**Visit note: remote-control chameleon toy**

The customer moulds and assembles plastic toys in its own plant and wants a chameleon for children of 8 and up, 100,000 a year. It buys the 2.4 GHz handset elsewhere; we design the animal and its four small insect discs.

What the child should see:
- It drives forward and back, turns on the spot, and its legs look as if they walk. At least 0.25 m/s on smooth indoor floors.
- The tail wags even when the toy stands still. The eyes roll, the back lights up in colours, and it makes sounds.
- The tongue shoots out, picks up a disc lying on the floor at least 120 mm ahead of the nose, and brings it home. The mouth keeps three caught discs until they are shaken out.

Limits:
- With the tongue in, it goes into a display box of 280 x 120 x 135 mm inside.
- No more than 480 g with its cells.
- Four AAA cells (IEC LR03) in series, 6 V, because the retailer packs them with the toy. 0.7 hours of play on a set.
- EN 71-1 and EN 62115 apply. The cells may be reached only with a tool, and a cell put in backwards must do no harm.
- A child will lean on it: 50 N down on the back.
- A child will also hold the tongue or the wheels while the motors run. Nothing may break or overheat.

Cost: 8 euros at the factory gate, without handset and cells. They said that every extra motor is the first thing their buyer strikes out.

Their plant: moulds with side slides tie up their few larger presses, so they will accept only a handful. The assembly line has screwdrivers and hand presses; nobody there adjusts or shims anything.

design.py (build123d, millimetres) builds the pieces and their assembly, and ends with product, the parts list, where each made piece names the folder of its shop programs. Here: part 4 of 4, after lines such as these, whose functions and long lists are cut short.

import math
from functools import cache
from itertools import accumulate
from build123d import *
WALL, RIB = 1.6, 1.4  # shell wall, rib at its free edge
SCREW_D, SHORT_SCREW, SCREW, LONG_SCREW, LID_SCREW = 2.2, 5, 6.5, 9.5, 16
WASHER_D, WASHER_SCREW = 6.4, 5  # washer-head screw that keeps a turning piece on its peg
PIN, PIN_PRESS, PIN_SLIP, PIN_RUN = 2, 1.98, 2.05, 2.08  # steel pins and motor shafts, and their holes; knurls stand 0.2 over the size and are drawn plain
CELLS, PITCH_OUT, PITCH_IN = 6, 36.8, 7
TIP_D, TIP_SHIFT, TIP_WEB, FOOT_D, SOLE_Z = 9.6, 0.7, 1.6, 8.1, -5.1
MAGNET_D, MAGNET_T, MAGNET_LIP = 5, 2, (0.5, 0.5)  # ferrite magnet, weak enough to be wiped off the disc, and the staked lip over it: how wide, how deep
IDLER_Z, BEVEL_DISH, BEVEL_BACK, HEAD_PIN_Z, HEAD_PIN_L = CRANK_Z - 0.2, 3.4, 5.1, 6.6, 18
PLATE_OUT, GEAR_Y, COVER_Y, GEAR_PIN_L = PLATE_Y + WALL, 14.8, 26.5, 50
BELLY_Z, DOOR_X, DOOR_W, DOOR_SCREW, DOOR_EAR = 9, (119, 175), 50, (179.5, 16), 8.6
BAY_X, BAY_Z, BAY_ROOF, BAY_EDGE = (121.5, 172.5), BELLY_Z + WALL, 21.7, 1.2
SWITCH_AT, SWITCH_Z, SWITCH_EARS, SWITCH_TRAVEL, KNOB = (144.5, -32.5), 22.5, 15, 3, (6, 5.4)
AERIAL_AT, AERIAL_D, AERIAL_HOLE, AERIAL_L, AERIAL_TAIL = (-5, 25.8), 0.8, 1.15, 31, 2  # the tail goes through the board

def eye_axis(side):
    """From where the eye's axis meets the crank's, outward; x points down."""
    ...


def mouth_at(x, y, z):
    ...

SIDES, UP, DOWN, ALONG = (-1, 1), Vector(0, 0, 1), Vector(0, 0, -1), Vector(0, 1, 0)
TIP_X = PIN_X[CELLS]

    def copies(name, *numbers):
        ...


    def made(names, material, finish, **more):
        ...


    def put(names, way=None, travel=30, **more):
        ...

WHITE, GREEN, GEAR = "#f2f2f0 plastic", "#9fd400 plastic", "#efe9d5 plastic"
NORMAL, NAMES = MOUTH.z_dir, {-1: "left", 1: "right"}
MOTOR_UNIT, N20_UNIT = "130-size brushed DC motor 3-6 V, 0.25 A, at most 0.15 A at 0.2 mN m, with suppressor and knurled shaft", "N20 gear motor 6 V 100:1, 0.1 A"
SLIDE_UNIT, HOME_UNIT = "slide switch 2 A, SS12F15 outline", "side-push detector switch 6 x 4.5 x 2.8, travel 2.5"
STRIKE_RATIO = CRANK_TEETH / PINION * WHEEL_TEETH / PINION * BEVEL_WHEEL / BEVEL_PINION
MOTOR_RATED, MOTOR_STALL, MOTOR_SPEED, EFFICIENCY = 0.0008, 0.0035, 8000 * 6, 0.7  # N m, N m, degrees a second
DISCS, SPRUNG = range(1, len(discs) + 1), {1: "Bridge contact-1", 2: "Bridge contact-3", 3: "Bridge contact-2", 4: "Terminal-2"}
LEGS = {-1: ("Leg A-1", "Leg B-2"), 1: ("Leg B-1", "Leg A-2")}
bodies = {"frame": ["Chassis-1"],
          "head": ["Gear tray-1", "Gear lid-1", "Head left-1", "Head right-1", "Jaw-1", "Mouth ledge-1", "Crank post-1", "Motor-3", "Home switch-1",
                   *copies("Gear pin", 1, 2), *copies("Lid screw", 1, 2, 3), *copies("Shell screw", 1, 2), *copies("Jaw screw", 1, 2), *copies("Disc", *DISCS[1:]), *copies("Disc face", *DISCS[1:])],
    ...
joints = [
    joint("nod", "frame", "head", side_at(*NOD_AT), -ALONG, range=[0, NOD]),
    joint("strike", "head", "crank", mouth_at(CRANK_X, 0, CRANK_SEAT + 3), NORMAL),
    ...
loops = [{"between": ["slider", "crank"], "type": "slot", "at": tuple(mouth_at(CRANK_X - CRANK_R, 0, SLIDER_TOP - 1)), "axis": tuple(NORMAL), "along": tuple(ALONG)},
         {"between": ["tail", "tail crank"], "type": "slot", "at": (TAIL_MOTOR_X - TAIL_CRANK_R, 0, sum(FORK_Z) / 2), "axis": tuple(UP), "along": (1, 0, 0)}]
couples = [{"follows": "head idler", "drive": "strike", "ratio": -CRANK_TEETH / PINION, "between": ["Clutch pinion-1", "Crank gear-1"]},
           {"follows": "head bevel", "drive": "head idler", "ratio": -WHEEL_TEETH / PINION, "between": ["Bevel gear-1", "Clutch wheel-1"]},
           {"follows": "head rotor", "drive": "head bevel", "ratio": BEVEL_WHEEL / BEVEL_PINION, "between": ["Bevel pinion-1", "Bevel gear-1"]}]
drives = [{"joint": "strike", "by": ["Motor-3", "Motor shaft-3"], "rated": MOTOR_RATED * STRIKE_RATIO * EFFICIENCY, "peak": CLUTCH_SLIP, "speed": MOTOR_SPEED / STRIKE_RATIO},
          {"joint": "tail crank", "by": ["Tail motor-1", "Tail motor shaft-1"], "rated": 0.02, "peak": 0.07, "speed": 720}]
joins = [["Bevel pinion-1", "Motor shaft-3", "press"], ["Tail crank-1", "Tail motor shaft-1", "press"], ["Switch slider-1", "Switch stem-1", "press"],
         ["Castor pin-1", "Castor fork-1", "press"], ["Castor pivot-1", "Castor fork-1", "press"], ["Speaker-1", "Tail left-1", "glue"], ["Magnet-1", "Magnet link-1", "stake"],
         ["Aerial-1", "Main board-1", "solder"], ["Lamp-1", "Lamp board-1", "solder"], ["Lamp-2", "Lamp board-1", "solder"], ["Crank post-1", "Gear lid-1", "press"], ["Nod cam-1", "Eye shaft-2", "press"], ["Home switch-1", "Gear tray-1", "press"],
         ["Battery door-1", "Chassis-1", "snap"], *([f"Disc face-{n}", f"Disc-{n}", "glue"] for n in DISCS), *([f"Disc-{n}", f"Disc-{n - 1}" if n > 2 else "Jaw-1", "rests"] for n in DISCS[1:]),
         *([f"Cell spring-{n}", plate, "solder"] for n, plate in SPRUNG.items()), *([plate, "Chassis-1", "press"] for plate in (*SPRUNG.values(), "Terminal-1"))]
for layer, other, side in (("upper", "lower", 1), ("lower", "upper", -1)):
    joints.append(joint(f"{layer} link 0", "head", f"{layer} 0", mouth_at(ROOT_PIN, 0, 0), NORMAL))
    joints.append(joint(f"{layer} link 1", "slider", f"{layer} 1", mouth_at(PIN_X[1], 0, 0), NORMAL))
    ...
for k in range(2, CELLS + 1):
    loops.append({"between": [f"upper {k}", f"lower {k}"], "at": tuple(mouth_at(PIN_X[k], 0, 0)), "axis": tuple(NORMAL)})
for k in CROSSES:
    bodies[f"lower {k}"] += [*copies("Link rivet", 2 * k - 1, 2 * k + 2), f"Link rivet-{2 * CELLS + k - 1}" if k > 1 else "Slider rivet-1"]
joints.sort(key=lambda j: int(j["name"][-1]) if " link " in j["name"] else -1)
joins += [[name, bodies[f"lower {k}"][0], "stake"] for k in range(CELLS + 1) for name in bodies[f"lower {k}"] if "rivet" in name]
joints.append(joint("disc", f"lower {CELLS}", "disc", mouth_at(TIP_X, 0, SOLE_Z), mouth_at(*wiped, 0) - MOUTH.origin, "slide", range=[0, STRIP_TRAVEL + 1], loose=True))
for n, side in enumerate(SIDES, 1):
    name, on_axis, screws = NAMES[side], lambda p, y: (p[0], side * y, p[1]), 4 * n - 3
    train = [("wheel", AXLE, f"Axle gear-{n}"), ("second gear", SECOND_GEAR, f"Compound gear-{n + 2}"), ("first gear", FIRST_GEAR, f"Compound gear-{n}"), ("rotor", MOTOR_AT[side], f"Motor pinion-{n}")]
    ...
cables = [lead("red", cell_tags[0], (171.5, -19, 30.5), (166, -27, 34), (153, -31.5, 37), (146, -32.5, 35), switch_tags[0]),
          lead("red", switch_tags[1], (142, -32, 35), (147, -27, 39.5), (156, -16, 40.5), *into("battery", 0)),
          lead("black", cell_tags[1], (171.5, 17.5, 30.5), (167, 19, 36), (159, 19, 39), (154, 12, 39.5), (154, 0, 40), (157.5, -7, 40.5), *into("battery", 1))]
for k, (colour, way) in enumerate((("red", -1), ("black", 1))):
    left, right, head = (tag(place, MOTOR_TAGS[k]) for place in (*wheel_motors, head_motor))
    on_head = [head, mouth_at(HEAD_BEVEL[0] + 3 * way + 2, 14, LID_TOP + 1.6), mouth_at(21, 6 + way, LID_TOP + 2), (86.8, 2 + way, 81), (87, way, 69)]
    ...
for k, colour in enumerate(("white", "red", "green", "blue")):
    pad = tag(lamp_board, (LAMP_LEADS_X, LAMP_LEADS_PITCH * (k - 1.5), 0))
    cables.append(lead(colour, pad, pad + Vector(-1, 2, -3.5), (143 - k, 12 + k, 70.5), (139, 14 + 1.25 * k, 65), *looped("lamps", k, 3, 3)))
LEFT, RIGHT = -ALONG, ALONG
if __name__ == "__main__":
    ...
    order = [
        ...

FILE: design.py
        {"group": "tongue", "steps": [
            put("Gear tray-1"), put("Slider-1", NORMAL), put("@tongs", -NORMAL), put(["Root rivet-1", "Slider rivet-1"], NORMAL), put(["Home switch-1", "Home plunger-1"], NORMAL)]},
        {"group": "head gearbox", "steps": [
            put("Gear lid-1"), put(copies("Gear pin", 1, 2), -NORMAL),
            {"group": "left eye shaft", "steps": [put("Eye shaft-1"), put("Eye mitre-1", -eye_axis(-1).z_dir)]}, put("@left eye shaft", -NORMAL),
            {"group": "right eye shaft", "steps": [put("Eye shaft-2"), put("Eye mitre-2", -eye_axis(1).z_dir), put("Nod cam-1", eye_axis(1).z_dir)]}, put("@right eye shaft", -NORMAL),
            {"group": "head motor", "steps": [put(["Motor-3", "Motor shaft-3"]), put("Bevel pinion-1", LEFT)]}, put("@head motor", -NORMAL),
            put("Bevel gear-1", -NORMAL), put("Clutch wheel-1", -NORMAL), put("Clutch pinion-1", -NORMAL), put("Crank gear-1", -NORMAL), put("Crank post-1", -NORMAL),
            put("@tongue", -NORMAL, 40), put(copies("Lid screw", 1, 2, 3), NORMAL)]},  # the lid lies open side up, the slider at its front stop and the crank pin forward
        {"group": "tail", "steps": [put("Tail left-1"), put("Speaker-1", RIGHT), put("Tail right-1", RIGHT), put(copies("Shell screw", 5, 6), RIGHT)]},
        {"group": "tail drive", "steps": [put(["Tail motor-1", "Tail motor shaft-1"]), put("Tail crank-1", DOWN)]},
        {"group": "back", "steps": [
            put("Back cover-1"), {"group": "lamps", "steps": [put("Lamp board-1"), put(copies("Lamp", 1, 2), UP)]}, put("@lamps", DOWN), put(copies("Board screw", 3, 4), DOWN)]},
        *({"group": f"{NAMES[side]} side", "steps": [put(f"Body {NAMES[side]}-1"), put(list(LEGS[side]), ALONG * side), put(f"Tie rod-{n}", ALONG * -side),
                                                     put(copies("Washer screw", *range(4 * n - 3, 4 * n + 1)), ALONG * -side)]} for n, side in enumerate(SIDES, 1)),
        {"group": "belly", "steps": [
            put("Chassis-1"), put("Terminal-1", DOWN),
            *(step for n, plate in SPRUNG.items() for step in ({"group": f"contact {n}", "steps": [put(plate), put(f"Cell spring-{n}", (1 if n % 2 else -1, 0, 0))]}, put(f"@contact {n}", DOWN))),
            put("Switch slider-1", UP), put(["Power switch-1", "Switch stem-1"], UP), put(copies("Switch screw", 1, 2), UP),
            {"group": "castor", "steps": [put("Castor fork-1"), put("Castor wheel-1", DOWN), put("Castor pin-1", RIGHT)]}, put("@castor", DOWN), put("Castor pivot-1", UP),
            put("Main board-1", UP), put("Aerial-1", UP), put(copies("Board screw", 1, 2), UP)]},
        {"group": "disc 1", "steps": [put("Disc-1"), put("Disc face-1", NORMAL)]},
        {"group": "jaw", "steps": [put("Jaw-1"), *(step for n in DISCS[1:] for step in ({"group": f"disc {n}", "steps": [put(f"Disc-{n}"), put(f"Disc face-{n}", NORMAL)]}, put(f"@disc {n}", NORMAL)))]},
        {"group": "rump", "steps": [put("@tail"), put("@tail drive", UP, 40)]},
        # A jig holds the wheels' pins and the legs at mid swing while the sides close
        put("@left side"), put("@drive", RIGHT, 100), put("@rump", RIGHT, 50), put("@back", RIGHT, 50), put("@right side", RIGHT, 60), put(copies("Shell screw", 3, 4), RIGHT, 50),
        put("Head right-1", RIGHT, 60), put("@head gearbox", LEFT, 90), put("Head left-1", LEFT, 60), put(copies("Shell screw", 1, 2), RIGHT, 60),
        put("Eye-1", eye_axis(-1).z_dir), put("Eye-2", eye_axis(1).z_dir), put("Mouth ledge-1", -NORMAL, 50), put("@jaw", -NORMAL, 50), put(copies("Jaw screw", 1, 2), -NORMAL, 40),
        put("@belly", DOWN, 50), put(copies("Chassis screw", 1, 2, 3, 4), DOWN),  # the leads are plugged in at the start of this move, and fold up ahead of the fence
        put(copies("Cell", 1, 2, 3, 4), DOWN),
        {"put": ["Battery door-1"], "turn": {"at": (DOOR_X[0], 0, BAY_Z), "axis": (0, 1, 0), "angle": 12}, "path": [[3, 0, -0.7], [0, 0, -20]]}, put("Door screw-1", DOWN),
        put("@disc 1", -NORMAL)]

    product = {
        "name": "Remote-control chameleon",
        "yearly": 100000,
        "pieces": {
            **made(["Chassis", "Body left", "Body right", "Battery door", "Head left", "Head right", "Jaw", "Mouth ledge", "Eye", "Leg A", "Leg B", "Tail left", "Tail right", "Wheel", "Switch slider", "Disc"], "ABS", WHITE),
            **made(["Back cover"], "ABS", "#e4e6f0 plastic"),
            **made(["Gear tray", "Gear lid"], "ABS", "#3a3a3a plastic"),
            **made(["Motor plate left", "Motor plate right", "Gear cover left", "Gear cover right"], "ABS", "#d8d8d4 plastic"),
            **made(["Upper link", "Lower link", "Root link", "Lower root link", "Tip link"], "acetal (POM)", GREEN),
            **made(["Magnet link"], "acetal (POM)", GREEN, set=True),
            **made(["Compound gear", "Clutch pinion", "Clutch wheel", "Nod cam", "Bevel pinion", "Eye mitre", "Slider", "Tie rod", "Tail crank"], "acetal (POM)", GEAR),
            **made(["Castor fork", "Castor wheel"], "acetal (POM)", WHITE),
            **made(["Motor pinion", "Axle gear", "Bevel gear", "Crank gear"], "PA6", GEAR),
            **made(["Tyre"], "TPE", "#dededc rubber"),
            **made(["Axle", "Eye shaft", "Castor pin", "Castor pivot", "Crank post"], "cold-heading steel C10C", "zinc steel"),
            **made(["Link rivet", "Root rivet", "Slider rivet", "Tip rivet"], "cold-heading steel C10C", "blackened steel", set=True),
            **made(["Disc face"], "steel DC01", "zinc steel"),
            **made(["Bridge contact", "Terminal"], "steel DC01", "nickel"),
            **made(["Cell spring"], "spring steel", "nickel"),
            **made(["Main board", "Lamp board"], "FR4", "green plastic"),
            "Motor": {"bought": MOTOR_UNIT, "material": "steel", "finish": "zinc steel", "grams": 17},
            "Motor shaft": {"bought": MOTOR_UNIT, "material": "steel", "finish": "steel", "grams": 0.9},
            "Tail motor": {"bought": N20_UNIT, "material": "steel", "finish": "zinc steel", "grams": 9},
            "Tail motor shaft": {"bought": N20_UNIT, "material": "steel", "finish": "steel", "grams": 0.9},
            "Speaker": {"bought": "speaker 27 mm, 8 ohm 0.5 W", "material": "steel", "finish": "black plastic", "grams": 7},
            "Power switch": {"bought": SLIDE_UNIT, "material": "steel", "finish": "zinc steel", "grams": 1},
            "Switch stem": {"bought": SLIDE_UNIT, "material": "PA6", "finish": "black plastic", "grams": 0.1},
            "Home switch": {"bought": HOME_UNIT, "material": "PA6", "finish": "black plastic", "grams": 0.3},
            "Home plunger": {"bought": HOME_UNIT, "material": "PA6", "finish": "white plastic", "grams": 0.05},
            "Aerial": {"bought": f"tinned copper wire {AERIAL_D} x {AERIAL_L + AERIAL_TAIL}", "material": "copper", "finish": "zinc steel", "grams": 0.15},
            "Lamp": {"bought": "RGB LED 5050, 5 x 5 x 1.6", "material": "PA6", "finish": "white plastic", "grams": 0.05},
            "Cell": {"bought": "CELL AAA", "grams": 11.5},
            "Magnet": {"bought": f"ferrite disc magnet Y30 {MAGNET_D} x {MAGNET_T}", "finish": "black plastic", "grams": 0.2},
            "Gear shaft": {"bought": f"ISO2338 {PIN}x{GEAR_PIN_L}"}, "Gear pin": {"bought": f"ISO2338 {PIN}x{HEAD_PIN_L}"},
            **{name + " screw": {"bought": f"TAPPING {SCREW_D}x{length}"} for name, length in
               dict(Shell=SCREW, Chassis=SCREW, Board=SCREW, Switch=SHORT_SCREW, Gearbox=LONG_SCREW, Jaw=LONG_SCREW, Lid=LID_SCREW).items()},
            "Door screw": {"bought": f"captive tapping screw {SCREW_D} x {SCREW}", "material": "steel", "finish": "zinc steel", "grams": 0.3,
                           "threads": [{"male": True, "d": SCREW_D, "pitch": -0.99, "from": [0, 0, -WALL - 0.2], "to": [0, 0, -SCREW]}]},
            "Washer screw": {"bought": f"washer-head tapping screw {SCREW_D} x {WASHER_SCREW}", "material": "steel", "finish": "zinc steel", "grams": 0.35,
                             "threads": [{"male": True, "d": SCREW_D, "pitch": -0.99, "from": [0, 0, 0], "to": [0, 0, -WASHER_SCREW]}]}},
        "bodies": bodies, "joins": joins, "joints": joints, "loops": loops, "couples": couples, "drives": drives,
        "followers": [{"joint": "home switch", "between": ["Home plunger-1", "Slider-1"], "toward": -1},
                      {"joint": "nod", "between": ["Nod cam-1", "Body right-1"], "toward": 1},
                      {"joint": "disc", "between": ["Disc-1", "Mouth ledge-1"], "pushed": True}],
        "stops": [{"joint": "power switch", "at": at, "between": ["Switch slider-1", "Chassis-1"]} for at in (0, SWITCH_TRAVEL)],
        "rolls": {"along": [-1, 0, 0], "wheels": [["left wheel", "Tyre-1"], ["right wheel", "Tyre-2"], ["rear wheel", "Castor wheel-1"]]},
        "tools": [{"on": "Magnet-1", "at": tuple(mouth_at(TIP_X, 0, SOLE_Z + MAGNET_LIP[1])), "payload_kg": 0.002}],
        "cables": cables,
        "order": order,
        "show": [{"move": {"strike": 30, "tail crank": 180}, "seconds": 0.7}, {"move": {"strike": 210, "tail crank": 720}, "seconds": 1.3}, {"light": True, "seconds": 0.4},
                 {"move": {"roll": -80, "tail crank": 1440}, "seconds": 1.2}, {"move": {"roll": 0, "tail crank": 2160}, "seconds": 1.2}, {"move": {"strike": 360, "tail crank": 2520}, "seconds": 0.8}],
        "spec": {"size": [None, 105, 120], "grams": 376, "volts": 6, "run_hours": 0.7,
                 "work": [{"drive": "strike", "by": "motor", "out": "tongue", "travel": PITCH_OUT - PITCH_IN, "newtons": 3, "rated": 1000 * drives[0]["rated"]}],
                 "loads": [{"joint": "strike", "newton_metres": MOTOR_STALL * STRIKE_RATIO * EFFICIENCY}, {"on": "Back cover-1", "newtons": 50, "way": [0, 0, -1]}]}}
